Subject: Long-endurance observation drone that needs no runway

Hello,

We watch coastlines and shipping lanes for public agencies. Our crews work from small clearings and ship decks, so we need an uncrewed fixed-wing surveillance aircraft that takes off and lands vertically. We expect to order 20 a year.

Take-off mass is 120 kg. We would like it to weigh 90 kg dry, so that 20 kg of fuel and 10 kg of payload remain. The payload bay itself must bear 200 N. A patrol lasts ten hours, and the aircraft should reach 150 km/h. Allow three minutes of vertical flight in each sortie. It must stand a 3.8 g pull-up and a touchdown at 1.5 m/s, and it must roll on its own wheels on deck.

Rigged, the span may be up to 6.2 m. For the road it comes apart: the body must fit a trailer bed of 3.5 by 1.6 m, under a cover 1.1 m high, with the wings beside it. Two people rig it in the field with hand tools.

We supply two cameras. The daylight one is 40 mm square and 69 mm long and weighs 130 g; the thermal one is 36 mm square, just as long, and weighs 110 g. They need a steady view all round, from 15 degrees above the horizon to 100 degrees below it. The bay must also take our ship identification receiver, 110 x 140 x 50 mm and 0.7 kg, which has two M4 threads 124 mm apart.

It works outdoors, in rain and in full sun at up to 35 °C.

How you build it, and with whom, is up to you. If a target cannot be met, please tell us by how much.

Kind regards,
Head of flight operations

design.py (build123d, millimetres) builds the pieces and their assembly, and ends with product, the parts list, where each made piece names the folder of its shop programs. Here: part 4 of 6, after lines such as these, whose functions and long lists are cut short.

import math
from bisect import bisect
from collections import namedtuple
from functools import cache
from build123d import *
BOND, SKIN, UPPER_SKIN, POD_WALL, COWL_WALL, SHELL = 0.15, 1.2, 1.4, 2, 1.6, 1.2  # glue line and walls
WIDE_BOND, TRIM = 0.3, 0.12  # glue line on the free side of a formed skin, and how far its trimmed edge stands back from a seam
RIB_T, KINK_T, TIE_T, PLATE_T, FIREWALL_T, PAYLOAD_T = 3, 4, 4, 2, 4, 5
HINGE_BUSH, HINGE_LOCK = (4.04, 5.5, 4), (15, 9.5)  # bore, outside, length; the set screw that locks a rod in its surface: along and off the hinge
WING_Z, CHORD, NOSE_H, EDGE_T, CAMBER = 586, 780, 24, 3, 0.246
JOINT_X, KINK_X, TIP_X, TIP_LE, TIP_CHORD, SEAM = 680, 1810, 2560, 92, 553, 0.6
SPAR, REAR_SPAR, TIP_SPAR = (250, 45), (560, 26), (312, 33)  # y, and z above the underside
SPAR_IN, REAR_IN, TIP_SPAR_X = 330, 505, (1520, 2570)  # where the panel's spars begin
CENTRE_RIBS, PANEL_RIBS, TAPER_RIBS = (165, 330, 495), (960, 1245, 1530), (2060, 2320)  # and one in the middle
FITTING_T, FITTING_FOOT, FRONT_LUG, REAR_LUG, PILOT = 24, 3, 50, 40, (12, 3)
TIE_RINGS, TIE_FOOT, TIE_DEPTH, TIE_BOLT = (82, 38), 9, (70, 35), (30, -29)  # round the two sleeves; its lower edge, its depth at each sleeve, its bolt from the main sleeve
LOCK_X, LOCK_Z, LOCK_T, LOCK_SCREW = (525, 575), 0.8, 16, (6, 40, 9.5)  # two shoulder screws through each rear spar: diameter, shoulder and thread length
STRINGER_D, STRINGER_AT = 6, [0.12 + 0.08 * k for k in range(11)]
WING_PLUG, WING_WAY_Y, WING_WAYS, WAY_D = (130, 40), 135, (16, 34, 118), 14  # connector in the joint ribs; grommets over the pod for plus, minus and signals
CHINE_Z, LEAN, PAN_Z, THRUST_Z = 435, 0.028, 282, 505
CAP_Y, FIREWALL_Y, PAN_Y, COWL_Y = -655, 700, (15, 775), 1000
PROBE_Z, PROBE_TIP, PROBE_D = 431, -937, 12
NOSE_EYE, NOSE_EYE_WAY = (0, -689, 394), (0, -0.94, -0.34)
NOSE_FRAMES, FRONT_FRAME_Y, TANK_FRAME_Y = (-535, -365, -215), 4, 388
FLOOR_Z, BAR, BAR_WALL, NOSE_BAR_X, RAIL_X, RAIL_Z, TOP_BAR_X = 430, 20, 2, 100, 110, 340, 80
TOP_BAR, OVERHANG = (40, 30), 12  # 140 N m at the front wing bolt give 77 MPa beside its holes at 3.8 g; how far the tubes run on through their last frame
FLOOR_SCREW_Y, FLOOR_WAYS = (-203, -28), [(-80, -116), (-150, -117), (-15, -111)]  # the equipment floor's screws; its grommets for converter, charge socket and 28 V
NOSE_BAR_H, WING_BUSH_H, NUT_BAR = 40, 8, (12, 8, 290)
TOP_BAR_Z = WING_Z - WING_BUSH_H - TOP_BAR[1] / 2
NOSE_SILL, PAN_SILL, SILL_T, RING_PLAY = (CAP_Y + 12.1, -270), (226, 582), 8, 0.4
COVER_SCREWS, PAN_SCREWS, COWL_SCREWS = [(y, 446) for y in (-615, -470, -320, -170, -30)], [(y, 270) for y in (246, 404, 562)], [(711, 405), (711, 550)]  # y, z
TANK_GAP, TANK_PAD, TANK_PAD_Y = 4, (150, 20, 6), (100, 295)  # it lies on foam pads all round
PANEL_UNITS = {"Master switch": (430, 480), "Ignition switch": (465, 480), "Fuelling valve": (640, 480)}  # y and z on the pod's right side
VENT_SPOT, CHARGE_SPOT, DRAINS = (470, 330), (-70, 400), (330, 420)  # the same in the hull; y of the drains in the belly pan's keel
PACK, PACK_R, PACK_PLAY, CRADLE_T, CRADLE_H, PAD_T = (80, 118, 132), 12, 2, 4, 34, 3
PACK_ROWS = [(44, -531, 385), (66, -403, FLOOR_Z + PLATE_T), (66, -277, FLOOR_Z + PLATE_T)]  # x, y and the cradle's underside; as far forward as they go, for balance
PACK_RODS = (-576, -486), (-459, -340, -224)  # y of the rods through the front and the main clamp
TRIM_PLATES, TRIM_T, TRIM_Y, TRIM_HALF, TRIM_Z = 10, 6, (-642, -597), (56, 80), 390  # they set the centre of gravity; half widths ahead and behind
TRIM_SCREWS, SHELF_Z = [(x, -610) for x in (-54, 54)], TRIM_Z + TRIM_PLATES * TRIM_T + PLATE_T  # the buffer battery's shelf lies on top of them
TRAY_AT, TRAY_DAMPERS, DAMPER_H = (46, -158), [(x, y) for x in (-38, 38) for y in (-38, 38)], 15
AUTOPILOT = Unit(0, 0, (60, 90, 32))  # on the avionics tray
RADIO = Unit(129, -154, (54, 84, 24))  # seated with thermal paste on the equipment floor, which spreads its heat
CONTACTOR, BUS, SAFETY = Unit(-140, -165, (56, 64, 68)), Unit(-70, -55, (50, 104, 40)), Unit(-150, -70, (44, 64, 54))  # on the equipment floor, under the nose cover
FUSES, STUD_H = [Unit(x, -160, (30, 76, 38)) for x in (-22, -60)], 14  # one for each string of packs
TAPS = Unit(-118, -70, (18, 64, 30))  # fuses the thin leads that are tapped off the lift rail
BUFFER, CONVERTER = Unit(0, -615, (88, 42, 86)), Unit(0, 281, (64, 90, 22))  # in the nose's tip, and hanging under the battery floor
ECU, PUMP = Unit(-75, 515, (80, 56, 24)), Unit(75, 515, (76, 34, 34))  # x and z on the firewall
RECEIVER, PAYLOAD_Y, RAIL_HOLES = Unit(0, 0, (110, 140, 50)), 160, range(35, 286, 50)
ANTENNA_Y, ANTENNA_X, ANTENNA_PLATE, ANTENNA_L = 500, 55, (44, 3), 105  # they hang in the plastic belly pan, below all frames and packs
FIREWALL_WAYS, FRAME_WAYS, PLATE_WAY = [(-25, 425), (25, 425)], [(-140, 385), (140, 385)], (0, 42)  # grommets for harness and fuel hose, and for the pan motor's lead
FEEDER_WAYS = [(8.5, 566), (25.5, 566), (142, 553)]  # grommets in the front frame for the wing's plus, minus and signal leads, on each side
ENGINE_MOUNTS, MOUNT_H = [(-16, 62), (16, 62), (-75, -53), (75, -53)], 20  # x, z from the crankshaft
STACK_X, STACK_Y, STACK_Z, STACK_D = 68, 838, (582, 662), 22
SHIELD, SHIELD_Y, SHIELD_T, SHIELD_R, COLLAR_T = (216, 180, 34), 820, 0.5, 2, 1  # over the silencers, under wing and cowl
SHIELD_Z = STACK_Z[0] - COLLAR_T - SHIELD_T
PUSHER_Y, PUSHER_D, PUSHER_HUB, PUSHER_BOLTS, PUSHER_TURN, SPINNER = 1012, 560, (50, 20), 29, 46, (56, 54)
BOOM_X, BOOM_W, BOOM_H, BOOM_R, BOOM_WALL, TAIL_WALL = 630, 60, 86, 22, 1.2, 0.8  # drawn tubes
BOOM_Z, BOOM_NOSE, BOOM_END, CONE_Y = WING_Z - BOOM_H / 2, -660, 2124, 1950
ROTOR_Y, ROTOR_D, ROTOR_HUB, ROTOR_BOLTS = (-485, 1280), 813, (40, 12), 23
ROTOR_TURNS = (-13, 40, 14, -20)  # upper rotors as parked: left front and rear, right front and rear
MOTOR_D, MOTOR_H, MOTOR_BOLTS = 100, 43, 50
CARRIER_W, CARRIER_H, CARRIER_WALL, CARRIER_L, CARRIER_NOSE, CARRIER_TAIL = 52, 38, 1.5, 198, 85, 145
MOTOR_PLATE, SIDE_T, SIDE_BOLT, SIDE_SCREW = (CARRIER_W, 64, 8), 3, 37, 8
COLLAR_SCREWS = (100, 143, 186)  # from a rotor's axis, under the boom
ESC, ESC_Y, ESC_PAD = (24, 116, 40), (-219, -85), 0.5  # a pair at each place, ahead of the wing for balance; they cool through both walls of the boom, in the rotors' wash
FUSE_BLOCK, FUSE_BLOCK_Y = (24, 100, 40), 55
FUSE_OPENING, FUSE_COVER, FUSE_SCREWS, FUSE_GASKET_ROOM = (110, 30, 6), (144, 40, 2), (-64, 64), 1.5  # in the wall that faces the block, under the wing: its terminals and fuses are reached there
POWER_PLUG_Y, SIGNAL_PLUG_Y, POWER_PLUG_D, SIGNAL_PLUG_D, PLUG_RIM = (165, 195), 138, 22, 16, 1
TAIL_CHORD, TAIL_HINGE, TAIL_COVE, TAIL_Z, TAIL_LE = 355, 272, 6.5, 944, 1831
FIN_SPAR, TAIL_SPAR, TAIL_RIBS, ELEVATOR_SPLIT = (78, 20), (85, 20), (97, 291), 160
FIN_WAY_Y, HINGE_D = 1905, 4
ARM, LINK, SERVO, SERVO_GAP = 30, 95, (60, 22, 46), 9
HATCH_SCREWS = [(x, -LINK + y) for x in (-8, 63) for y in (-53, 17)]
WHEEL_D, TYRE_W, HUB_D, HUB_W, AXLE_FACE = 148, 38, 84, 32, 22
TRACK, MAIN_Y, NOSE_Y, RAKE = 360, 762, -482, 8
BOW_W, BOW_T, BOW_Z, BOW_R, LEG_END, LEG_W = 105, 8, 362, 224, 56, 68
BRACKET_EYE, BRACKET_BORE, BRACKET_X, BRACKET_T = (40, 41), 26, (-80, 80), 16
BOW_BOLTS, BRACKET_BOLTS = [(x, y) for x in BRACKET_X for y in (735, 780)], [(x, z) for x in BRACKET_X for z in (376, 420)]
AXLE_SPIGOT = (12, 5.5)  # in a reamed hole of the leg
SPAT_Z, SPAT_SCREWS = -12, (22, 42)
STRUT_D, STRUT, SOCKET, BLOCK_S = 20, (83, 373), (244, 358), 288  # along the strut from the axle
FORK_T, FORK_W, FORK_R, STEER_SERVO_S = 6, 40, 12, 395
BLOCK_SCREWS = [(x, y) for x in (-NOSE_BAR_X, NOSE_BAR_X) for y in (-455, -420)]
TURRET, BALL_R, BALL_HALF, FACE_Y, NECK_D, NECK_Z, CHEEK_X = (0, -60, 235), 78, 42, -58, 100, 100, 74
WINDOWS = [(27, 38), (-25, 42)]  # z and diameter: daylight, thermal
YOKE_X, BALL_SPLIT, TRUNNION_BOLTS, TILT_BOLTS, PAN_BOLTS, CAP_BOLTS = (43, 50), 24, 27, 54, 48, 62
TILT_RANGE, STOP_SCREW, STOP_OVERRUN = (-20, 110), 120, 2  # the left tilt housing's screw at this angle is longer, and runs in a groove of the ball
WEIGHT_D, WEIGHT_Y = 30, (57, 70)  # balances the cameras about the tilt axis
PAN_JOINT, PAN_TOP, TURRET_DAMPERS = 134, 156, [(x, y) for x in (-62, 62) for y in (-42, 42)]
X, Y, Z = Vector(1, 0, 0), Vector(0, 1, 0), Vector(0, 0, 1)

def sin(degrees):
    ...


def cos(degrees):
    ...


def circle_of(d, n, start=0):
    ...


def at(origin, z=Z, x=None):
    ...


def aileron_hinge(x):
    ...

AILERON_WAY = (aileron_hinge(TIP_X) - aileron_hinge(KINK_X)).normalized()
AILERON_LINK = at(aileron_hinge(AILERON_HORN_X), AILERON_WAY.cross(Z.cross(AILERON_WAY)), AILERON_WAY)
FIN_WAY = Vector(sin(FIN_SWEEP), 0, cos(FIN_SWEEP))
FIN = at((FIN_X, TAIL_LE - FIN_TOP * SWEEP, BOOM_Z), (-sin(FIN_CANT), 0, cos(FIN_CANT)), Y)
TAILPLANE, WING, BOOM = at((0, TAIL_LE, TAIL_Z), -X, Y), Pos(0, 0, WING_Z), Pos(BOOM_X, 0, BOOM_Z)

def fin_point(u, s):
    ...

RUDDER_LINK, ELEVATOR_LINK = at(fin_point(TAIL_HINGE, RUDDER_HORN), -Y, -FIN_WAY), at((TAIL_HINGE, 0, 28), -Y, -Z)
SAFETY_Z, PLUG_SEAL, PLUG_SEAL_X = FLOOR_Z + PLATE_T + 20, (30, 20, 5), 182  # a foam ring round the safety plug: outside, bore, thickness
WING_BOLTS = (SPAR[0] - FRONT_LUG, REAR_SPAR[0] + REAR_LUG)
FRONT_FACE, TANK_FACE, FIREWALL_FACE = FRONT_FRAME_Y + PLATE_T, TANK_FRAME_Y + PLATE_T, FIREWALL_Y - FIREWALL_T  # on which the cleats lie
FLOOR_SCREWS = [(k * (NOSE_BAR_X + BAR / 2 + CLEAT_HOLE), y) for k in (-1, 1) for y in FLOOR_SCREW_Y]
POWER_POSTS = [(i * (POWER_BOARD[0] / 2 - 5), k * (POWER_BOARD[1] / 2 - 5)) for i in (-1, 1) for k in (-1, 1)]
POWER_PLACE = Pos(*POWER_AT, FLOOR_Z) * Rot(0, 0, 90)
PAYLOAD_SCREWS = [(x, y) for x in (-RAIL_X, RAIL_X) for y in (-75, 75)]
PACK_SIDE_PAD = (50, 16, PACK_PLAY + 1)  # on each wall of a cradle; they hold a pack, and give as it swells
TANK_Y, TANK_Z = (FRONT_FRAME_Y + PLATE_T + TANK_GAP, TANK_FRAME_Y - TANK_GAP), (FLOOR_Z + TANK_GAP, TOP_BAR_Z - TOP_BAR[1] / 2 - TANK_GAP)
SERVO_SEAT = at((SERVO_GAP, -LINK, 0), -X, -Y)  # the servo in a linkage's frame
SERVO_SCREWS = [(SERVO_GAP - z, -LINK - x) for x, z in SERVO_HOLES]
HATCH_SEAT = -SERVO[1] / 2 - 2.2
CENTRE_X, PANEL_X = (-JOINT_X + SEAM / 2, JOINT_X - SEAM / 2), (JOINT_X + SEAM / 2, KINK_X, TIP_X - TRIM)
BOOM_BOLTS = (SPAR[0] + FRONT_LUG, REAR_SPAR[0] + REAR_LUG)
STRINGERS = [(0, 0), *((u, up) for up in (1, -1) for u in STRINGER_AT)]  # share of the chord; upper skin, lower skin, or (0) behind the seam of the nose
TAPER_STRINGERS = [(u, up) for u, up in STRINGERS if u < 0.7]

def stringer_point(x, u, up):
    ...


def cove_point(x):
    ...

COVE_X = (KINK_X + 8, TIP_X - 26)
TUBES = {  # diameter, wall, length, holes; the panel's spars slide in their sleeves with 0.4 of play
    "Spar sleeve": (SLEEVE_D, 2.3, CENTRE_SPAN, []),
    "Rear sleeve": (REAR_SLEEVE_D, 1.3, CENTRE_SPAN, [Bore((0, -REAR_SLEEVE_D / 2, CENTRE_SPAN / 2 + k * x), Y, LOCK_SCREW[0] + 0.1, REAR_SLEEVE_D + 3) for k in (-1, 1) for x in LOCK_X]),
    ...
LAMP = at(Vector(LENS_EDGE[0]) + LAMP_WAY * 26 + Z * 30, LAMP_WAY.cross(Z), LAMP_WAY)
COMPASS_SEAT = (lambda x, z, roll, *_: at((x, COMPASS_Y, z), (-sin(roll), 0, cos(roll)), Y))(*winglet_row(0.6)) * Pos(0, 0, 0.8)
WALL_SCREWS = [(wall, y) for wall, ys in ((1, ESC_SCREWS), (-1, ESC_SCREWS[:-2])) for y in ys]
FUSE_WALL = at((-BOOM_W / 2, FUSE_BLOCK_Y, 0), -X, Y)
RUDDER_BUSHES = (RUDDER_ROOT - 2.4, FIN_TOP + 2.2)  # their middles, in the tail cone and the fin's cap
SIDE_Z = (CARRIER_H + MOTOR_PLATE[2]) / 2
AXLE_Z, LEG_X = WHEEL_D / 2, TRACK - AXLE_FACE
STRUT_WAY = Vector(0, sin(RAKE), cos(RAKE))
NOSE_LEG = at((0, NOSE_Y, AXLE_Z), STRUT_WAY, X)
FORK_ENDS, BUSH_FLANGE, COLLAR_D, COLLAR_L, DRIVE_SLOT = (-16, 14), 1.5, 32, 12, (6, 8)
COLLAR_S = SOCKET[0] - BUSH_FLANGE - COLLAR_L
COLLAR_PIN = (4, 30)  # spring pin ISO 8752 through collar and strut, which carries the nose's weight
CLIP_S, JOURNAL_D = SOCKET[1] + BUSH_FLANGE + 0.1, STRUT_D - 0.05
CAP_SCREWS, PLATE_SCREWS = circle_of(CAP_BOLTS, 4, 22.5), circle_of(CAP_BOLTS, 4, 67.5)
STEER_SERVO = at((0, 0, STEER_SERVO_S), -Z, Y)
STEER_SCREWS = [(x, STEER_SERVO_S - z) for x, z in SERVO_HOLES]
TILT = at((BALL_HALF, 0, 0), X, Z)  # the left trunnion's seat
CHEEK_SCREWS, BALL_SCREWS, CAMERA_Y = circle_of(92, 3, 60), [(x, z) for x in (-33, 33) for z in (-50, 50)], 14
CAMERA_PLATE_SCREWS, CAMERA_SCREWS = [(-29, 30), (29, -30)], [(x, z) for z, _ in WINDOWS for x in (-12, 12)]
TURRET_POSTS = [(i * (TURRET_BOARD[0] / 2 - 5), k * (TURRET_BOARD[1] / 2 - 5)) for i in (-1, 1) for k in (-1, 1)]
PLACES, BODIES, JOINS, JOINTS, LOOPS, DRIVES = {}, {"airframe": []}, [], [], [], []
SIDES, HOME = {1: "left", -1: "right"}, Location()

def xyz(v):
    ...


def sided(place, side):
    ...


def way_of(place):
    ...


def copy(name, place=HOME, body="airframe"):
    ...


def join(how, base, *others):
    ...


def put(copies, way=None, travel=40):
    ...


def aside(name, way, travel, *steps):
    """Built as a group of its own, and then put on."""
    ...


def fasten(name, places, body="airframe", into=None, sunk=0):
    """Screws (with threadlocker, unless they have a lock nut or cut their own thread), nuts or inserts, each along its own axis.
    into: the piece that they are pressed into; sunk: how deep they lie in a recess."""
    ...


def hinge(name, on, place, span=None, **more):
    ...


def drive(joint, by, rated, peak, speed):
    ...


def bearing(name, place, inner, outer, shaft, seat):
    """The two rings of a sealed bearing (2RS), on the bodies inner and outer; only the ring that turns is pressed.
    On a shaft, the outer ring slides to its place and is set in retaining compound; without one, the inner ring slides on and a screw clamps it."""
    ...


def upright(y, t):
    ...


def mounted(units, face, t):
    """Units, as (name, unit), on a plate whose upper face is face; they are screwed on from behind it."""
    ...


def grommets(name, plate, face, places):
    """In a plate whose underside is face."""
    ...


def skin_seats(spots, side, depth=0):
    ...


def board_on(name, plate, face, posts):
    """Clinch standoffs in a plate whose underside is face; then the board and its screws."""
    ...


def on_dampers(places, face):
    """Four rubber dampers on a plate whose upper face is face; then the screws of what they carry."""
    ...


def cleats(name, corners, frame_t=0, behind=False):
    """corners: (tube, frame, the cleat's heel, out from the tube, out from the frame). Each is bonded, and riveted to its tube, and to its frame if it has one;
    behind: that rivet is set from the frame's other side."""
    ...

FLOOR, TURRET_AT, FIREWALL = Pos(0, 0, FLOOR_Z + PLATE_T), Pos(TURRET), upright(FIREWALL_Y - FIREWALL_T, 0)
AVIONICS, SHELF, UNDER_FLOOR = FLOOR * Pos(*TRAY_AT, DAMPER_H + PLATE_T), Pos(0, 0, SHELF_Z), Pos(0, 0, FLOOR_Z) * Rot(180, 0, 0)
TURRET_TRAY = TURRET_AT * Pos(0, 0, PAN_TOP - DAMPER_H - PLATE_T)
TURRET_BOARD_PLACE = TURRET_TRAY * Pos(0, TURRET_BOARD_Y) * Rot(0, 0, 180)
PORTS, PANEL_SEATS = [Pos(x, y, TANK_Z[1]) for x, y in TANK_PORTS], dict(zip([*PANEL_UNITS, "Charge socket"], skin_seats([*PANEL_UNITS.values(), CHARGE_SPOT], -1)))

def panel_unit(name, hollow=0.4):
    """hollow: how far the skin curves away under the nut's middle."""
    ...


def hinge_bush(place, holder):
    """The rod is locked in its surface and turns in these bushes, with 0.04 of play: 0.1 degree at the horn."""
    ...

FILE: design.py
def servo_linkage(name, link, side, hatch, surface, limit):
    """The servo on its hatch, and the pushrod to the surface's horn; arm and horn are equally long."""
    on = lambda local: sided(link * local, side)
    arm, pushrod, below, beside = f"{name} servo", f"{name} pushrod", way_of(on(at((0, 0, 0), -Z))), way_of(on(at((0, 0, 0), -X)))
    servo = copy("Servo case", on(SERVO_SEAT)), copy("Servo arm", on(SERVO_SEAT * Rot(0, 0, -90)), arm)
    ends = [(on(at((0, y, -ARM), way, Z)), body) for y, way, body in ((0, Y, name), (-LINK, -Y, arm))]
    eyes = [(copy("Rod end", place, pushrod), copy("Rod end ball", place, body)) for place, body in ends]
    hinge(arm, "airframe", on(at((0, -LINK, 0), X)), (-limit, limit))
    hinge(name, "airframe", on(at((0, 0, 0), X)), (-limit, limit))
    hinge(pushrod, arm, on(at((0, -LINK, -ARM), X)))
    LOOPS.append({"between": [pushrod, name], "at": xyz(ends[0][0].position), "axis": xyz(beside)})
    drive(arm, servo, 4, 8, 150)
    return (aside(f"{name} hatch", below, 60, put(hatch), put(servo, -below, 50), fasten("Button screw M3x12", [on(at((x, y, HATCH_SEAT), -Z)) for x, y in SERVO_SCREWS]))
            + fasten("Tapping screw 2.9x9.5", [on(at((x, y, HATCH_SEAT), -Z)) for x, y in HATCH_SCREWS])
            + fasten("Insert M3x4", [on(at((3, 0, -ARM), -X)), on(at((HINGE_LOCK[0], 0, -HINGE_LOCK[1]), -Z))], name, surface)
            + fasten("Set screw M3x8", [on(at((HINGE_LOCK[0], 0, -HINGE_D / 2 - 8), -Z))], name, sunk=12)
            + aside(pushrod, below, 30, put(copy("Threaded rod M3x70", on(at((0, 35 - LINK / 2, -ARM), Y)), pushrod)),
                    fasten("Nut M3", [on(at((0, y, -ARM), way)) for y, way in ((-23.4, Y), (23.4 - LINK, -Y))], pushrod), *(put(eye, way_of(place), 15) for eye, (place, _) in zip(eyes, ends)))
            + fasten("Button screw M3x10", [on(at((-3, 0, -ARM), -X))], name) + fasten("Button screw M3x10", [on(at((-3, -LINK, -ARM), -X))], arm))


def wheel(name, centre, body, leg_t):
    """centre has its z along the axle, away from the leg. The wheel comes up beside the leg, and its spigot goes in."""
    axle, hub, out = copy("Wheel axle", centre, body), copy("Wheel hub", centre, name), way_of(centre)
    near, far = (bearing("Wheel bearing", centre * Pos(0, 0, z), body, name, None, hub) for z in (-HUB_W / 2, HUB_W / 2 - 8))
    hinge(name, body, centre)
    behind = centre * at((0, 0, -AXLE_FACE - leg_t), -Z)
    group = aside(name, None, 0, put([hub, copy("Tyre", centre, name)]), put(near, -out, 20), put(copy("Bearing spacer", centre * Pos(0, 0, 8 - HUB_W / 2), body), out), put(far, out, 20), put(axle, -out, 50),
                  put(copy("Axle washer", centre * Pos(0, 0, HUB_W / 2), body), out, 10), fasten("Button screw M6x12", [centre * Pos(0, 0, HUB_W / 2 + 2)], body))
    group[-1]["path"] = [xyz(out * (AXLE_SPIGOT[1] + 0.3)), xyz(Z * -120)]
    return group + put(copy("Axle washer", behind, body), -out, 30) + fasten("Button screw M6x20", [behind * Pos(0, 0, 2)], body, sunk=25)

def fit_pod():
    """The frames round the tank, with floors and trays; then the skins."""
    rails, nose_bars, top_bars = ([copy(name, Pos(k * x, 0, z)) for k in SIDES] for name, x, z in (
        ("Payload rail", RAIL_X, RAIL_Z), ("Nose longeron", NOSE_BAR_X, FLOOR_Z - NOSE_BAR_H / 2), ("Top longeron", TOP_BAR_X, TOP_BAR_Z)))
    nut_bars = [copy("Rail nut bar", Pos(k * RAIL_X, PAYLOAD_Y, RAIL_Z - BAR / 2 + BAR_WALL + NUT_BAR[1] / 2)) for k in SIDES]
    bushes = [[copy("Wing bush", Pos(k * TOP_BAR_X, y, WING_Z - WING_BUSH_H)) for y in WING_BOLTS] for k in SIDES]
    seals, fittings = [copy("Tank bushing", p) for p in PORTS], [copy(name, p) for name, p in zip(("Tank fitting", "Tank vent", "Tank fitting"), PORTS)]
    nose_frames = [copy(f"Nose frame {'ABC'[k]}", upright(y, PLATE_T)) for k, y in enumerate(NOSE_FRAMES)]
    front, behind = (copy(name, upright(y, PLATE_T)) for name, y in (("Front frame", FRONT_FRAME_Y), ("Tank rear frame", TANK_FRAME_Y)))
    wall, tank, hull = copy("Firewall", upright(FIREWALL_Y - FIREWALL_T, FIREWALL_T)), copy("Fuel tank"), copy("Hull")
    floor, deck, block = copy("Battery floor", Pos(0, 0, FLOOR_Z)), copy("Equipment floor", Pos(0, 0, FLOOR_Z)), copy("Nose gear block")
    tray, plate = copy("Turret tray", TURRET_TRAY), copy("Turret plate", TURRET_AT * Pos(0, 0, PAN_TOP))
    panels, sills = [copy(f"Side panel {s}") for s in SIDES.values()], {k: copy(f"Pan sill {s}") for k, s in SIDES.items()}
    cap, lip = copy("Nose cap"), copy("Cowl ring")
    arches, rims = ({k: copy(f"{name} {s}") for k, s in SIDES.items()} for name in ("Cover arch", "Nose sill"))
    rim_inserts = lambda k, rim, ahead: fasten("Insert M4x6", skin_seats([spot for spot in COVER_SCREWS if (spot[0] < NOSE_SILL[1]) == ahead], k, POD_WALL + WIDE_BOND), into=rim)
    seal, plug_seal = copy("Cover seal"), copy("Plug seal", at((-PLUG_SEAL_X, SAFETY.y, SAFETY_Z), X))
    probe, eye = copy("Air data probe", at((0, -670, PROBE_Z), -Y)), copy("Pilot camera", at(NOSE_EYE, NOSE_EYE_WAY))
    posts, board = board_on("Power board", deck, POWER_PLACE, POWER_POSTS)
    turret_posts, turret_board = board_on("Turret board", tray, TURRET_BOARD_PLACE, TURRET_POSTS)
    dampers, damper_screws = on_dampers(TURRET_DAMPERS, TURRET_TRAY * Pos(0, 0, PLATE_T))
    tray_dampers, tray_screws = on_dampers(TRAY_DAMPERS, FLOOR * Pos(TRAY_AT))
    for bar, inside in zip(rails + top_bars, [[nut_bar] for nut_bar in nut_bars] + bushes):
        join("glue", bar, front, behind, wall, *inside)
    sleeves = {k: [copy("Longeron sleeve", Pos(x, y, FLOOR_Z - NOSE_BAR_H)) for x, y in BLOCK_SCREWS if x * k > 0] for k in SIDES}
    for k, bar in zip(SIDES, nose_bars):
        join("glue", bar, *nose_frames, front, behind, floor, *sleeves[k])
    for skin in panels:
        join("glue", skin, front, behind, wall)
    join("glue", hull, *nose_frames, front, behind, wall, cap, *panels, *sills.values(), *rims.values(), *arches.values())
    join("glue", arches[1], front, rims[1], arches[-1])
    join("glue", arches[-1], front, rims[-1], plug_seal)
    join("glue", seal, cap, *arches.values(), *rims.values())
    join("glue", tray, front, nose_frames[2])
    join("glue", cap, probe, eye)
    join("glue", lip, wall)
    join("snap", tank, *seals)
    for pair in zip(seals, fittings):
        join("snap", *pair)

    def pads(base, way, along, spots):
        join("glue", base, *(labels := [copy("Tank pad", at(spot, way, along)) for spot in spots]))
        return labels
    under, beside, over = ([pads(bar, way(k), Y, [(k * x, y, z) for y in TANK_PAD_Y]) for k, bar in zip(SIDES, bars)] for bars, way, x, z in (
        (nose_bars, lambda k: Z, NOSE_BAR_X, FLOOR_Z), (nose_bars, lambda k: -k * X, NOSE_BAR_X - BAR / 2, FLOOR_Z - NOSE_BAR_H / 2), (top_bars, lambda k: -Z, TOP_BAR_X, TOP_BAR_Z - TOP_BAR[1] / 2)))
    ends = [put(pads(base, way, X, [(k * TOP_BAR_X, y, sum(TANK_Z) / 2) for k in SIDES]), way, 10) for base, way, y in ((front, Y, FRONT_FRAME_Y + PLATE_T), (behind, -Y, TANK_FRAME_Y))]
    engine_seats = [(x, THRUST_Z + z) for x, z in ENGINE_MOUNTS]
    brackets = [copy("Bow bracket", at((x - BRACKET_T / 2, FIREWALL_Y + BRACKET_EYE[0], BOW_Z + BRACKET_EYE[1]), X, Y)) for x in BRACKET_X]
    corners = lambda bars, x, z, width, frame, y, off: [(bar, frame, (k * x + i * width / 2, y, z), i * X, off) for k, bar in zip(SIDES, bars) for i in (1, -1)]
    riveted = (cleats("Frame cleat", corners(top_bars, TOP_BAR_X, TOP_BAR_Z, TOP_BAR[0], front, FRONT_FACE, Y), PLATE_T)
               + cleats("Frame cleat", corners(top_bars, TOP_BAR_X, TOP_BAR_Z, TOP_BAR[0], wall, FIREWALL_FACE, -Y) + corners(rails, RAIL_X, RAIL_Z, BAR, wall, FIREWALL_FACE, -Y), FIREWALL_T)
               + cleats("Floor cleat", [(bar, None, (k * (NOSE_BAR_X + BAR / 2), y, FLOOR_Z), k * X, -Z) for k, bar in zip(SIDES, nose_bars) for y in FLOOR_SCREW_Y]))
    ground = Pos(0, ANTENNA_Y, RAIL_Z - BAR / 2 - ANTENNA_PLATE[1])
    masts = [ground * at((k * ANTENNA_X, 0, 0), -Z) for k in SIDES]
    join("glue", antenna_plate := copy("Antenna plate", ground), *rails)
    antennas = (put(antenna_plate, -Z) + fasten("Blind rivet 4.8x10", [ground * at((k * RAIL_X, 0, 0), -Z) for k in SIDES])
                + put([copy(name, mast) for name, mast in zip(("Link antenna", "Ship antenna"), masts)], -Z) + put([copy("Panel nut", mast * Pos(0, 0, -ANTENNA_PLATE[1])) for mast in masts], Z, 20))
    frame = (put(behind) + grommets("Frame grommet", behind, upright(TANK_FRAME_Y, PLATE_T), FRAME_WAYS) + put(rails, -Y, 740) + put(nut_bars, -Y, 340) + put(front, -Y, 40)
             + grommets("Frame grommet", front, upright(FRONT_FRAME_Y, PLATE_T), FRAME_WAYS) + grommets("Feeder grommet", front, upright(FRONT_FRAME_Y, PLATE_T), [(k * x, z) for k in SIDES for x, z in FEEDER_WAYS])
             + put(nose_bars, -Y, 980) + cleats("Frame cleat", corners(nose_bars, NOSE_BAR_X, FLOOR_Z - NOSE_BAR_H / 2, BAR, behind, TANK_FACE, Y), PLATE_T, True)
             + put(sleeves[1] + sleeves[-1], Z, 50) + put(sum(under + beside, []), Z, 30) + sum(ends, [])
             + aside("tank", Z, 260, put(tank), put(seals, Z, 12), put(fittings, Z, 25))
             + aside("firewall", Y, 80, put(wall), grommets("Firewall grommet", wall, upright(FIREWALL_Y - FIREWALL_T, FIREWALL_T), FIREWALL_WAYS), mounted([("Engine controller", ECU), ("Fuel pump", PUMP)], FIREWALL, FIREWALL_T),
                     put([copy("Engine mount", at((x, FIREWALL_Y, z), Y)) for x, z in engine_seats], Y, 30), fasten("Button screw M6x10", [FIREWALL * Pos(p) for p in engine_seats]),
                     put(brackets, Y, 30), fasten("Cap screw M8x20", [FIREWALL * Pos(p) for p in BRACKET_BOLTS]))
             + put(top_bars, -Y, 740) + put(over[0], X, 120) + put(over[1], -X, 120) + put(sum(bushes, []), Z, 50) + riveted + antennas + put(nose_frames, -Z, 60)
             + aside("turret tray", -Z, 120, put(tray), turret_posts, turret_board, grommets("Turret boot", tray, TURRET_TRAY, [(0, 0)]), dampers,
                     aside("turret plate", Z, 30, put(plate), grommets("Turret grommet", plate, TURRET_AT * Pos(0, 0, PAN_TOP), [PLATE_WAY])), damper_screws)
             + aside("battery floor", Z, 60, put(floor), fasten("Clinch nut M4", [at((0, y, FLOOR_Z), -Z) for y in PACK_RODS[1]], into=floor), mounted([("Backup converter", CONVERTER)], UNDER_FLOOR, PLATE_T))
             + aside("nose gear block", -STRUT_WAY, 180, put(block), fasten("Insert M5x10", [Pos(x, y, FLOOR_Z - NOSE_BAR_H) for x, y in BLOCK_SCREWS], into=block))
             + fasten("Button screw M5x50", [FLOOR * Pos(p) for p in BLOCK_SCREWS]))
    skins = (aside("hull", -Z, 260, put(hull), grommets("Vent grommet", hull, skin_seats([VENT_SPOT], -1, POD_WALL + 0.4)[0], [(0, 0)]), panel_unit("Charge socket", 1),
                   *(aside(f"pan sill {SIDES[k]}", -k * X, 30, put(sill), fasten("Insert M4x6", skin_seats(PAN_SCREWS, k, POD_WALL + WIDE_BOND), into=sill)) for k, sill in sills.items()))
             + aside("left cover arch", Z, 200, put(arches[1]), rim_inserts(1, arches[1], False)) + aside("right cover arch", Z, 200, put(arches[-1]), rim_inserts(-1, arches[-1], False), put(plug_seal, X, 10))
             + put(panels[0], X, 120) + aside("right side panel", -X, 120, put(panels[1]), *map(panel_unit, PANEL_UNITS))
             + aside("nose cap", Z, 140, put(cap), put(probe, -Y), put(eye, NOSE_EYE_WAY))
             + sum((aside(f"nose sill {SIDES[k]}", Z, 70, put(rim), rim_inserts(k, rim, True)) for k, rim in rims.items()), []) + put(seal, Z, 200)
             + aside("cowl ring", Y, 40, put(lip), *(fasten("Insert M4x6", skin_seats(COWL_SCREWS, k, POD_WALL + RING_PLAY), into=lip) for k in SIDES)))
    equipment = aside("equipment", None, 0, put(deck), posts, grommets("Feeder grommet", deck, Pos(0, 0, FLOOR_Z), FLOOR_WAYS), tray_dampers,
                      mounted([("Contactor", CONTACTOR), *(("Main fuse", fuse) for fuse in FUSES), ("Bus bar", BUS), ("Safety socket", SAFETY), ("Tap fuses", TAPS), ("Data radio", RADIO)], FLOOR, PLATE_T))
    equipment[-1]["path"] = way_in = [xyz(Z * 60), xyz(Y * -25), xyz(Z * 160)]  # in and out under the arch, with the packs out
    board = [{"put": step["put"], "path": way_in} for step in board]
    avionics = aside("avionics", Z, 120, put(copy("Avionics tray", AVIONICS * Pos(0, 0, -PLATE_T))), mounted([("Autopilot", AUTOPILOT)], AVIONICS, PLATE_T)) + tray_screws
    return frame + skins, equipment + fasten("Button screw M4x8", [FLOOR * Pos(p) for p in FLOOR_SCREWS]) + board + avionics


def fit_gear():
    steer, leg = "nose steering", lambda s: NOSE_LEG * Pos(0, 0, s)
    socket, bushes = copy("Strut socket", NOSE_LEG), [copy("Flanged bush", leg(SOCKET[0]) * Rot(180, 0, 0)), copy("Flanged bush", leg(SOCKET[1]))]
    strut, fork, clip = (copy(name, place, steer) for name, place in (("Nose strut", NOSE_LEG), ("Nose fork", NOSE_LEG), ("Strut circlip", leg(CLIP_S))))
    servo = copy("Steering servo case", NOSE_LEG * STEER_SERVO), copy("Steering servo tongue", NOSE_LEG * STEER_SERVO, steer)
    join("press", socket, *bushes)
    join("glue", "Nose gear block-1", socket)
    collar, pin = copy("Strut collar", leg(COLLAR_S), steer), copy("Collar pin", leg(COLLAR_S + COLLAR_L / 2) * at((0, COLLAR_PIN[1] / 2, 0), Y, X), steer)
    join("press", pin, collar, strut)
    join("weld", strut, fork)
    join("snap", strut, clip)
    hinge(steer, "airframe", NOSE_LEG, (-30, 30))
    drive(steer, servo, 4, 8, 100)
    axle, main = NOSE_LEG * at((0, 0, 0), X, Z), {k: at((k * TRACK, MAIN_Y, AXLE_Z), k * X, Z) for k in SIDES}
    spat_seats = lambda centre, t: [centre * at((s, 0, -AXLE_FACE - t - 3), -Z) for s in SPAT_SCREWS]
    nose = (aside("strut socket", -STRUT_WAY, 120, put(socket), put(bushes[0], -STRUT_WAY), put(bushes[1], STRUT_WAY))
            + aside("nose leg", -STRUT_WAY, 130, put(fork), put(strut, STRUT_WAY), put(copy("Nose wheel fairing", Pos(0, NOSE_Y, AXLE_Z), steer), STRUT_WAY, 300),
                    fasten("Button screw M4x8", spat_seats(axle, FORK_T), steer), wheel("nose wheel", axle, steer, FORK_T), put(collar, STRUT_WAY, 130), put(pin, STRUT_WAY.cross(X), 35))
            + [{"put": [clip], "path": [xyz(STRUT_WAY * 15), xyz(X * -5), xyz(STRUT_WAY * 150)]}] + put(servo, STRUT_WAY, 120) + fasten("Button screw M3x16", [NOSE_LEG * at((SERVO[1] / 2 + 6, y, s), X) for y, s in STEER_SCREWS]))
    legs = [put(copy(f"Wheel fairing {SIDES[k]}", Pos(centre.position)), -Z, 140) + fasten("Button screw M4x10", spat_seats(centre, BOW_T), sunk=25) + wheel(f"{SIDES[k]} wheel", centre, "airframe", BOW_T) for k, centre in main.items()]
    return (nose + aside("main gear", Y, 160, put(copy("Main gear bow", Pos(0, MAIN_Y))), *legs)
            + fasten("Cap screw M8x25", [at((x, y, BOW_Z - BOW_T), -Z) for x, y in BOW_BOLTS]))


def fit_engine():
    shaft = at((0, PUSHER_Y, THRUST_Z), Y, (cos(PUSHER_TURN), 0, sin(PUSHER_TURN)))
    engine, top = (copy("Engine", Pos(0, FIREWALL_Y, THRUST_Z)), copy("Crankshaft", shaft, "pusher")), PUSHER_HUB[1] + SIDE_T
    hinge("pusher", "airframe", shaft)
    drive("pusher", engine, 12, 18, 42000)
    return (put(engine, Y, 60) + fasten("Cap screw M6x10", [at((x, FIREWALL_Y + MOUNT_H + 5, THRUST_Z + z), Y) for x, z in ENGINE_MOUNTS])
            + put(copy("Heat shield", Pos(0, SHIELD_Y, SHIELD_Z)), Z, 60) + put(copy("Cowl"), Y, 360) + fasten("Button screw M4x8", [p for k in SIDES for p in skin_seats(COWL_SCREWS, k)])
            + put([copy("Stack collar", Pos(k * STACK_X, STACK_Y, SHIELD_Z + SHIELD_T)) for k in SIDES], Z) + put([copy("Exhaust stack", Pos(k * STACK_X, STACK_Y)) for k in SIDES], Z)
            + put(copy("Pusher propeller", shaft * Pos(0, 0, PUSHER_HUB[1] / 2) * Rot(180, 0, 0), "pusher"), Y) + put(copy("Pusher hub plate", shaft * Pos(0, 0, PUSHER_HUB[1]), "pusher"), Y)
            + fasten("Cap screw M5x35", [shaft * Pos(x, y, top) for x, y in circle_of(PUSHER_BOLTS, 6)], "pusher")
            + put(copy("Spinner", shaft * Pos(0, 0, top), "pusher"), Y) + fasten("Cap screw M5x40", [shaft * Pos(0, 0, top + 30)], "pusher"))


def fit_turret():
    pan, tilt, up = "turret pan", "turret tilt", lambda z: TURRET_AT * Pos(0, 0, z)
    aft = lambda places, y: [TURRET_AT * at((x, y, z), Y) for x, z in places]
    seats = {k: TURRET_AT * sided(TILT, k) for k in SIDES}
    front, yoke, shaft, housing, cap = (copy(name, TURRET_AT, body) for name, body in (("Ball front", tilt), ("Turret yoke", pan), ("Pan shaft", pan), ("Pan housing", "airframe"), ("Pan cap", "airframe")))
    windows, cameras = ([copy(f"{kind} {what}", TURRET_AT * at((0, y, z), -Y, X), tilt) for kind, (z, _) in zip(("Daylight", "Thermal"), WINDOWS)] for what, y in (("window", FACE_Y + 3), ("camera", CAMERA_Y)))
    plate, gyro = copy("Camera plate", TURRET_AT * upright(CAMERA_Y, PLATE_T), tilt), copy("Gyro module", aft([(8, 0)], CAMERA_Y + PLATE_T)[0], tilt)
    join("glue", front, *windows)
    back, weight = copy("Ball back", TURRET_AT, tilt), copy("Balance weight", aft([(0, 0)], WEIGHT_Y[0])[0], tilt)
    join("glue", plate, gyro)
    join("glue", back, weight, gasket := copy("Ball gasket", TURRET_AT * at((0, BALL_SPLIT, 0), Y, X), tilt))
    closing = (aside("ball back", Vector(0, 0.6, -0.8), 90, put(back), put([weight, gasket], -Y)) + fasten("Tapping screw 2.9x9.5", aft(BALL_SCREWS, BALL_SPLIT + 3), tilt))  # once the slip ring's leads are plugged in
    head = aside("turret ball", -Z, 170, put(front), put(windows, -Y, 20), fasten("Insert M3x6", [s * Pos(p) for s in seats.values() for p in circle_of(TRUNNION_BOLTS, 3)], tilt, front),
                 aside("cameras", Y, 110, put(plate), put(cameras, -Y, 20), fasten("Button screw M3x6", aft(CAMERA_SCREWS, CAMERA_Y + PLATE_T), tilt), put(gyro, Y)),
                 fasten("Tapping screw 2.9x9.5", aft(CAMERA_PLATE_SCREWS, CAMERA_Y + PLATE_T), tilt))
    for k, seat in seats.items():
        trunnion, pot, out = copy("Trunnion", seat, tilt), copy("Tilt housing", seat, pan), k * X
        unit = [copy(name, seat * Pos(0, 0, 16), body) for name, body in zip(("Tilt stator", "Tilt rotor") if k > 0 else ("Tilt encoder", "Tilt encoder ring"), (pan, tilt))]
        join("glue", pot, unit[0])
        join("glue", trunnion, unit[1])
        stop, *screws = (seat * Pos(x, y, 11) for x, y in circle_of(TILT_BOLTS, 3, STOP_SCREW))
        head += (fasten("Insert M3x6", [seat * Pos(x, y, 8) for x, y in circle_of(TILT_BOLTS, 3)], pan, yoke)
                 + put(trunnion, out) + fasten("Button screw M3x8", [seat * Pos(x, y, 3) for x, y in circle_of(TRUNNION_BOLTS, 3)], tilt)
                 + aside(f"tilt housing {SIDES[k]}", out, 40, put(pot), put(bearing("Tilt bearing", seat * Pos(0, 0, 6), tilt, pan, trunnion, pot), -out, 20))
                 + fasten("Button screw M3x8", screws, pan) + fasten("Button screw M3x16" if k > 0 else "Button screw M3x8", [stop], pan) + put(unit, out))
        cheek, gasket = copy("Turret cheek", seat, pan), copy("Cheek gasket", seat * Pos(0, 0, YOKE_X[1] - BALL_HALF), pan)
        join("glue", cheek, gasket)
        closing += aside(f"cheek {SIDES[k]}", out, 40, put(cheek), put(gasket, -out, 10)) + fasten("Tapping screw 2.9x9.5", [seat * Pos(x, y, 11) for x, y in CHEEK_SCREWS], pan)
    motor, encoder, slip_ring = ((copy(a, up(z)), copy(b, up(z), pan)) for a, b, z in (("Pan stator", "Pan rotor", 120), ("Pan encoder", "Pan encoder ring", 145), ("Slip ring body", "Slip ring rotor", 0)))
    clip, lid, neck = copy("Pan circlip", up(143.1), pan), copy("Pan lid", up(PAN_TOP - PLATE_T)), circle_of(PAN_BOLTS, 4, 45)
    for base, part in ((housing, motor[0]), (cap, encoder[0]), (cap, lid), (lid, slip_ring[0]), (shaft, motor[1]), (shaft, encoder[1]), (shaft, slip_ring[1])):
        join("glue", base, part)
    join("snap", shaft, clip)
    hinge(pan, "airframe", TURRET_AT)
    hinge(tilt, pan, TURRET_AT * at((0, 0, 0), X), TILT_RANGE)
    drive(pan, motor, 0.25, 0.7, 120)
    drive(tilt, ("Tilt stator-1", "Tilt rotor-1"), 0.1, 0.28, 120)
    return (aside("turret", -Z, 140, put(yoke), fasten("Insert M3x6", [up(NECK_Z) * Pos(p) for p in neck], pan, yoke), put(shaft, Z), fasten("Button screw M3x8", [up(NECK_Z + 3) * Pos(p) for p in neck], pan),
                  aside("pan housing", Z, 60, put(housing), put(bearing("Pan bearing", up(107), pan, "airframe", shaft, housing), -Z, 20)), put(motor, Z, 50),
                  aside("pan cap", Z, 40, put(cap), put(bearing("Pan top bearing", up(136), pan, "airframe", shaft, cap), Z)),
                  fasten("Cap screw M3x30", [up(PAN_TOP) * Pos(p) for p in CAP_SCREWS]), put(clip, Z, 20), put(encoder, Z, 20), put(lid, Z, 10), put(slip_ring, Z, 60), head, closing)
            + fasten("Button screw M3x8", [up(PAN_TOP + PLATE_T) * Pos(p) for p in PLATE_SCREWS]))  # these four free it, through the equipment floor's window


def fit_bays():
    """Batteries in the nose, and the payload under the tank."""
    rails = Pos(0, PAYLOAD_Y, RAIL_Z - BAR / 2 - PAYLOAD_T)
    spots, tops = [Pos(k * x, y, z) for x, y, z in PACK_ROWS for k in SIDES], [z + CRADLE_T + PAD_T + PACK[2] for _, _, z in PACK_ROWS[:2]]
    front, cradles = copy("Nose cradle"), [copy("Battery cradle", spot) for spot in spots[2:]]
    pads, packs = ([copy(name, spot * Pos(0, 0, z)) for spot in spots] for name, z in (("Pack pad", CRADLE_T), ("Lift battery", CRADLE_T + PAD_T)))
    clamps = [copy(name, Pos(0, 0, z)) for name, z in zip(("Nose clamp", "Battery clamp"), tops)]
    antennas, rods = [copy("Satellite antenna", Pos(0, y, tops[1] + PLATE_T)) for _, y, _ in PACK_ROWS[1:]], [Pos(0, y, z + PLATE_T) for ys, z in zip(PACK_RODS, tops) for y in ys]
    join("glue", "Battery floor-1", *cradles)
    join("glue", front, "Hull-1", "Nose frame A-1", "Nose longeron-1", "Nose longeron-2")
    join("glue", clamps[1], *antennas)
    for pair in zip([front, front, *cradles], pads):
        join("glue", *pair)
    linings = []
    for cradle, spot in zip([front, front, *cradles], spots):
        walls = [at(way * -(size / 2 + PACK_PLAY) + Z * (CRADLE_H - PACK_SIDE_PAD[1] / 2 - 1), way, Z.cross(way)) for way, size in zip((X, Y, -X, -Y), PACK[:2] * 2)]
        join("glue", cradle, *(labels := [copy("Pack side pad", spot * wall) for wall in walls]))
        linings += labels
    payload = aside("payload", None, 0, put(copy("Payload tray", rails)), mounted([("Ship identification receiver", RECEIVER)], rails * Rot(180, 0, 0), PAYLOAD_T))
    payload[-1]["path"] = [xyz(Z * -32), xyz(Y * 190), xyz(Z * -120)]  # up through the pan's opening, then forward
    return (aside("nose cradle", Z, 120, put(front), fasten("Insert M4x8", [at((0, y, PACK_ROWS[0][2] - 6), -Z) for y in PACK_RODS[0]], into=front),
                    fasten("Insert M5x10", [Pos(x, y, TRIM_Z) for x, y in TRIM_SCREWS], into=front))
            + sum((put(copy("Trim plate", Pos(0, 0, TRIM_Z + k * TRIM_T)), Z, 120) for k in range(TRIM_PLATES)), [])
            + aside("buffer battery", Z, 60, put(copy("Buffer shelf", SHELF * Pos(0, 0, -PLATE_T))), mounted([("Buffer battery", BUFFER)], SHELF, PLATE_T))
            + fasten("Cap screw M5x70", [SHELF * Pos(p) for p in TRIM_SCREWS])
            + put(cradles, Z, 90) + put(pads, Z, 30) + put(linings, Z, 30) + fasten("Threaded rod M4x150", [place * Pos(0, 0, 5) for place in rods])
            + put(packs, Z, 150) + put(clamps, Z) + put(antennas, Z) + fasten("Lock nut M4", rods)
            + payload + fasten("Cap screw M5x16", [rails * at((x, y, 0), -Z) for x, y in PAYLOAD_SCREWS]))


def spanwise(side, x, t, y=0, z=0):
    """The place of a rib or fitting that lies from x to x + t on that side."""
    return WING * at((x if side > 0 else -x - t, y, z), X, Y)


BOOM_PLUGS = [*(("Power", y) for y in POWER_PLUG_Y), ("Signal", SIGNAL_PLUG_Y)]


def stringers(rows, side, skins, ribs):
    """rows: (name, x where it begins, share of the chord, skin); ribs: their x by copy. Each is bonded to its skin, and into the notches of the ribs that it crosses.
    Gives the steps for those on the lower skin, and for those that are laid into the frame."""
    laid = {1: [], -1: [], 0: []}
    for name, x, u, up in rows:
        start = stringer_point(x, u, up)
        laid[up].append(label := copy(f"{name} stringer", sided(WING * at(start, stringer_point(x + 100, u, up) - start), side)))
        join("glue", label, *([skins[up]] if up else skins.values()), *(rib for rib, station in ribs.items() if x < station < x + TUBES[f"{name} stringer"][2]))
    return put(laid[-1], Z, 20), put(laid[1], Z, 20) + put(laid[0], -Y, 20)

def fit_centre_section():
    lower, upper = copy("Centre lower skin", WING), copy("Centre upper skin", WING)
    sleeves = copy("Spar sleeve", spanwise(1, CENTRE_X[0], 0, *SPAR)), copy("Rear sleeve", spanwise(1, CENTRE_X[0], 0, *REAR_SPAR))
    plugs, ribs, saddle = [], {}, copy("Wing saddle")
    join("glue", lower, saddle, upper)

    def fitting(side, kind, x, turn=0):
        rear, t = kind != "Front", LOCK_T if kind == "Lock" else FITTING_T
        label = copy(f"{kind} fitting", spanwise(side, x - t / 2, t, *(SPAR, REAR_SPAR)[rear]) * Pos(0, 0, t * bool(turn)) * Rot(0, turn, 0))
        join("glue", label, sleeves[rear])  # set in a jig, by its holes
        return label

    def tied(side, x, face):
        """A pair of fittings, with the tie on their outer (face = 1) or inner face."""
        pair, out = [fitting(side, "Front", x, 180 * (face > 0)), fitting(side, "Rear", x)], side * face * X
        join("glue", tie := copy("Sleeve tie", spanwise(side, x + face * (FITTING_T + TIE_T) / 2 - TIE_T / 2, TIE_T, *SPAR)), *pair, *sleeves)
        bolt = Vector(side * x, SPAR[0] - face * TIE_BOLT[0], WING_Z + SPAR[1] + TIE_BOLT[1])
        return (sum((put(row, side * X, 650) for row in (pair, tie)[::face]), [])
                + fasten("Cap screw M5x35", [at(bolt + out * (FITTING_T / 2 + TIE_T), out)]) + fasten("Lock nut M5", [at(bolt - out * FITTING_T / 2, -out)]))

    def rib(side, name, x):
        join("glue", label := copy(name, spanwise(side, x, RIB_T)), sleeves[0], lower, upper)
        ribs[label] = side * x
        return label
    frame = put(rib(1, "Centre rib", -RIB_T / 2)) + put(sleeves, -X, 720)
    for k in SIDES:
        frame += tied(k, TOP_BAR_X, 1)
        for label in [*(rib(k, "Centre rib", x) for x in CENTRE_RIBS), *(fitting(k, "Lock", x) for x in LOCK_X)]:
            frame += put(label, k * X, 650)
        frame += tied(k, BOOM_X, -1) + put(end := rib(k, "Centre joint rib", CENTRE_X[1] - 0.2 - RIB_T), k * X)
        frame += put(socket := copy("Panel socket", WING * at((k * JOINT_X, *WING_PLUG), k * X, Y)), -k * X)
        pair = [copy(f"{kind} plug", WING * Pos(k * BOOM_X, y, PLUG_RIM)) for kind, y in BOOM_PLUGS]
        join("glue", end, socket)
        join("glue", lower, *pair)
        plugs += pair
    inner, short = ([(STRINGER_AT[k], -1) for k in lines] for lines in ((1, 3), (2, 8)))  # these end at the booms, and the short ones at the pod's fittings too
    centred, foot = lambda name: (name, -TUBES[f"{name} stringer"][2] / 2), TOP_BAR_X + FITTING_T / 2 + TIE_T
    rows = [*((*centred("Inner" if line in inner else "Middle" if line in short else "Centre"), *line) for line in STRINGERS),
            *(("Short", x, *line) for line in short for x in (foot, -foot - TUBES["Short stringer"][2]))]
    below, above = stringers(rows, 1, {1: upper, -1: lower}, {label: x for label, x in ribs.items() if abs(x) <= CENTRE_RIBS[-1]})
    under = [at((k * TOP_BAR_X, y, TOP_BAR_Z - TOP_BAR[1] / 2), -Z) for k in SIDES for y in WING_BOLTS]
    return (aside("centre section", Z, 60, put(lower), put(saddle, -Z), grommets("Wing grommet", lower, WING, [(k * x, WING_WAY_Y) for k in SIDES for x in WING_WAYS]),
                  put(plugs, Z), below, aside("centre frame", Z, 100, frame, above), put(upper, Z, 100))
            + put([copy("Wing washer", place) for place in under], -Z, 300) + fasten("Cap screw M8x60", [place * Pos(0, 0, 1.6) for place in under]))


def fit_panel(side):
    s, out, aileron = SIDES[side], side * X, f"{SIDES[side]} aileron"
    on, lengthwise = lambda local: sided(WING * local, side), lambda x, place: sided(WING * at((x, *place), X, Z), side)
    lower, upper, bay, front, rear, lens, hatch = (copy(f"{name} {s}", WING) for name in ("Panel lower skin", "Panel upper skin", "Aileron servo bay", "Winglet front", "Winglet rear", "Tip lens", "Aileron servo hatch"))
    spars, tip_spar = [copy("Panel spar", lengthwise(SPAR_IN, SPAR)), copy("Rear spar", lengthwise(REAR_IN, REAR_SPAR))], copy("Tip spar", lengthwise(TIP_SPAR_X[0], TIP_SPAR))
    ribs = [copy(name, spanwise(side, x, t)) for name, x, t in (
        ("Panel joint rib", PANEL_X[0] + 0.2, RIB_T), ("Panel rib", PANEL_RIBS[0], RIB_T), ("Panel rib", PANEL_RIBS[1], RIB_T), ("Lap rib", PANEL_RIBS[2], RIB_T), ("Kink rib", KINK_X - KINK_T, KINK_T),
        ("Inner taper rib", TAPER_RIBS[0], RIB_T), ("Outer taper rib", TAPER_RIBS[1], RIB_T))]
    cove, pin = on(at(cove_point(COVE_X[0]), AILERON_WAY)), on(at(aileron_hinge(KINK_X - 5), AILERON_WAY))
    cove_spar, rod_, plug, lamp = copy("Cove spar", cove), copy("Aileron hinge rod", pin, aileron), copy("Panel plug", WING * at((side * JOINT_X, *WING_PLUG), out, Y)), copy("Lamp board " + s, on(LAMP))
    compass = copy("Compass", on(COMPASS_SEAT))
    halves = [copy(f"Aileron {half} {s}", WING, aileron) for half in ("inner", "outer")]
    noses = [copy("Spar nose", lengthwise(SPAR_IN, SPAR)), copy("Rear spar nose", lengthwise(REAR_IN, REAR_SPAR))]
    bushes = [hinge_bush(on(at(aileron_hinge(x), AILERON_WAY)), rib) for x, rib in zip((KINK_X - KINK_T / 2, *(x + RIB_T / 2 for x in TAPER_RIBS)), ribs[4:])]
    rows = [*(("Panel", PANEL_X[0] + RIB_T + 1, *line) for line in STRINGERS), *(("Aileron", KINK_X + 146, u, up) if u > 0.55 else ("Taper", KINK_X + 1, u, up) for u, up in TAPER_STRINGERS)]
    for base, parts in ((lower, [*ribs, bay, front]), (upper, [*ribs, bay, front, lower]), (spars[0], [*ribs[:5], noses[0]]), (spars[1], [*ribs[1:5], noses[1]]), (tip_spar, [*ribs[3:], front]), (cove_spar, ribs[5:]),
                        (ribs[0], [plug]), (front, [rear, lens, lamp, compass]), (halves[0], halves[1:])):
        join("glue", base, *parts)  # lens and compass are set in silicone, and cut free for a change
    below, above = stringers(rows, side, {1: upper, -1: lower}, dict(zip(ribs[1:4] + ribs[5:], PANEL_RIBS + TAPER_RIBS)))
    frame = aside(f"{s} panel frame", Z, 100, put(ribs[0]), put(plug, out), put(spars, -out, 1200), *(put(rib, out, 900) for rib in ribs[1:5]), put(tip_spar, out, 320),
                  *(put(rib, out, 540) for rib in ribs[5:]), put(cove_spar, way_of(cove), 520), put(noses, -out, 20), put(bushes, way_of(pin), 10), above)
    winglet = aside(f"{s} winglet", out, 40, put(front), put(rear, Y), put(lamp, way_of(on(LAMP)), 30), put(lens, -Y, 120), put(compass, -way_of(on(COMPASS_SEAT)), 20))
    return (aside(f"{s} panel", out, 390, put(lower), below, frame, put(bay, Z, 80), put(upper, Z, 100), aside(aileron, Y, 80, put(halves[0]), put(halves[1], way_of(pin))), winglet, put(rod_, way_of(pin), 1000),
                  servo_linkage(aileron, WING * AILERON_LINK, side, hatch, halves[0], 20))
            + put([copy("Wing lock screw", WING * at((side * x, REAR_SPAR[0], LOCK_Z), -Z)) for x in LOCK_X], -Z, 60))


def motor_seat(side, rear, up):
    """The foot of a lift motor, with z along its shaft."""
    return at((side * BOOM_X, ROTOR_Y[rear], BOOM_Z + up * (CARRIER_H / 2 + MOTOR_PLATE[2])), up * Z, X)


def fit_motor_pair(side, rear):
    """Motors and side plates; and the rotors, which go on last."""
    centre, mounting, rotors = Pos(side * BOOM_X, ROTOR_Y[rear], BOOM_Z), [], []
    for up in (1, -1):
        name, seat = f"{SIDES[side]} {('front', 'rear')[rear]} {'upper' if up > 0 else 'lower'} rotor", motor_seat(side, rear, up)
        plate, bell = seat * Pos(0, 0, -MOTOR_PLATE[2]), seat * Rot(0, 0, ROTOR_TURNS[rear + 2 * (side < 0)] if up > 0 else 90)
        motor, hub, top = (copy("Lift motor stator", seat), copy("Lift motor bell", bell, name)), bell * Pos(0, 0, MOTOR_H + ROTOR_HUB[1] / 2), MOTOR_H + ROTOR_HUB[1]
        hinge(name, "airframe", Pos(seat.position))
        drive(name, motor, 8, 15, 34200)
        HANDS[name] = hand = side * up * (2 * rear - 1)
        mounting += aside(f"{name} motor", up * Z, 60, put(copy("Motor plate", plate)), put(motor, up * Z), fasten("Countersunk screw M5x14", [plate * at((x, y, 0), -Z) for x, y in circle_of(MOTOR_BOLTS, 4, 45)]))
        rotors += (put(copy("Lift rotor CCW" if hand > 0 else "Lift rotor CW", hub * Rot(0 if up > 0 else 180, 0, 0), name), up * Z) + put(copy("Rotor hub plate", bell * Pos(0, 0, top), name), up * Z)
                   + fasten("Cap screw M4x22", [bell * Pos(x, y, top + SIDE_T) for x, y in circle_of(ROTOR_BOLTS, 4)], name))
    faces = [centre * at((k * CARRIER_W / 2, 0, 0), k * X, Y) for k in (1, -1)]
    for face in faces:
        mounting += put(copy("Mount side plate", face), way_of(face)) + fasten("Button screw M4x12", [face * Pos(x, z, SIDE_T) for x in (-SIDE_SCREW, SIDE_SCREW) for z in (-SIDE_Z, SIDE_Z)])
    for name, face in zip(("Cap screw M5x65", "Lock nut M5"), faces[::-side]):
        mounting += fasten(name, [face * Pos(x, 0, SIDE_T) for x in (-SIDE_BOLT, SIDE_BOLT)])
    return mounting, rotors


def fit_boom(side):
    s, boom, fin, rudder = SIDES[side], Pos(side * BOOM_X, 0, BOOM_Z), sided(FIN, side), f"{SIDES[side]} rudder"
    front, rear, up = boom * Pos(0, ROTOR_Y[0]), boom * Pos(0, ROTOR_Y[1]), way_of(fin * at((0, 0, 0), FIN_WAY))
    main, tail, cone, nose = copy("Boom tube", boom), copy(f"Tail tube {s}", boom), copy(f"Tail cone {s}", boom), copy("Boom nose", front)
    carriers, collars = [copy("Front motor carrier", front), copy("Rear motor carrier", rear)], [copy("Boom collar", front), copy("Boom collar", rear * Rot(0, 0, 180)), copy("Tail collar", rear)]
    sleeves, under = [copy("Boom bolt sleeve", boom * at((0, y, BOOM_H / 2), -Z)) for y in BOOM_BOLTS], [boom * at((0, y, -BOOM_H / 2), -Z) for y in BOOM_BOLTS]
    hardpoints = [copy("Boom hardpoint", boom * Pos(0, y)) for y in BOOM_BOLTS]  # pushed along the tube onto adhesive that is laid with a lance; the sleeves locate them
    sockets = [copy(f"{kind} socket", WING * Pos(side * BOOM_X, y, PLUG_RIM)) for kind, y in BOOM_PLUGS]
    on_wall = lambda wall, y, pad=0: boom * Pos(wall * (BOOM_W / 2 - BOOM_WALL - pad), y) * Rot(0, 0, 90 + 90 * wall)
    controllers, pads = ([copy(name, on_wall(wall, y, ESC_PAD)) for y in ESC_Y[::-1] for wall in SIDES] for name in ("Motor controller", "Controller pad"))
    fuses, opening = copy("Fuse block", on_wall(1, FUSE_BLOCK_Y)), boom * FUSE_WALL
    cover, gasket, rivet_nuts = copy("Fuse cover", opening), copy("Fuse cover gasket", opening), [copy("Rivet nut", opening * Pos(x, 0)) for x in FUSE_SCREWS]
    join("crimp", main, *rivet_nuts)
    blade, cap, hatch, flap = copy(f"Fin {s}", fin), copy(f"Fin cap {s}", fin), copy(f"Rudder servo hatch {s}", fin), copy(f"Rudder {s}", fin, rudder)
    spar, pin = (copy(name, fin * at(fin_point(u, foot), FIN_WAY), body) for name, u, foot, body in (("Fin spar", FIN_SPAR[0], -25.5, "airframe"), ("Rudder hinge rod", TAIL_HINGE, 24.5, rudder)))
    bushes = [hinge_bush(fin * at(fin_point(TAIL_HINGE, high), FIN_WAY), holder) for high, holder in zip(RUDDER_BUSHES, (cone, cap))]
    spacers = [[copy("Carrier sleeve", mount * at((-TUBES["Carrier sleeve"][2] / 2, y, 0), X)) for y in (-SIDE_BOLT, SIDE_BOLT)] for mount in (front, rear)]
    seats = lambda k, depth: [(front, rear)[k] * at((0, (y, -y)[k], depth - BOOM_H / 2), -Z) for y in COLLAR_SCREWS]
    plug_in = lambda k, way: (aside(f"{s} {('front', 'rear')[k]} collar", way, 130, put(collars[k]), fasten("Insert M5x10", seats(k, BOOM_WALL + 0.1), into=collars[k]))
                              + fasten("Button screw M5x10", seats(k, 0)) + put(carriers[k], way, 170) + put(spacers[k], X, 60)
                              + sum((grommets("Motor grommet", carriers[k], (front, rear)[k] * at((0, 0, up * (CARRIER_H / 2 - CARRIER_WALL)), up * Z), [(0, 0)]) for up in (1, -1)), []))
    for base, parts in ((main, [*hardpoints, *sleeves, *sockets]), (carriers[0], [nose, collars[0], *spacers[0]]), (carriers[1], [*collars[1:], *spacers[1]]), (tail, [collars[2], cone, blade]), (cone, [spar]), (blade, [spar, cap]), (cover, [gasket]),
                        *((base, [part]) for base, part in zip(controllers + hardpoints, pads + sleeves))):
        join("glue", base, *parts)
    (front_motors, front_rotors), (rear_motors, rear_rotors) = fit_motor_pair(side, 0), fit_motor_pair(side, 1)
    return (aside(f"{s} boom", -Z, 460, put(main), put(hardpoints, Y, 920), put(sleeves, Z, 100), put(sockets, Z), put(fuses, -Y, 520),
                  *(aside(f"{s} controller {k + 1}", -Y, 390, put(controllers[k]), put(pads[k], (X, -X)[k % 2], 10)) for k in range(4)),
                  fasten("Button screw M3x8", [boom * at((wall * BOOM_W / 2, y, 0), wall * X) for wall, y in WALL_SCREWS]),
                  put(rivet_nuts, -X, 12), aside(f"{s} fuse cover", -X, 20, put(cover), put(gasket, X, 15)),  # after the leads are bolted on
                  fasten("Button screw M4x12", [opening * Pos(x, 0, FUSE_GASKET_ROOM + FUSE_COVER[2]) for x in FUSE_SCREWS]),
                  plug_in(0, -Y), put(nose, -Y, 60), plug_in(1, Y), put(collars[2], Y, 120), put(tail, Y, 80), put(cone, Y, 180),
                  put(spar, up, 100), put(blade, up, 420), put(bushes[0], up, 10), put(flap, Y, 80), aside(f"{s} fin cap", up, 40, put(cap), put(bushes[1], -up, 10)), put(pin, up, 440),
                  servo_linkage(rudder, FIN * RUDDER_LINK, side, hatch, flap, 25), front_motors, rear_motors)
            + put([copy("Boom washer", place) for place in under], -Z, 10) + fasten("Cap screw M8x110", [place * Pos(0, 0, 2) for place in under])), front_rotors + rear_rotors
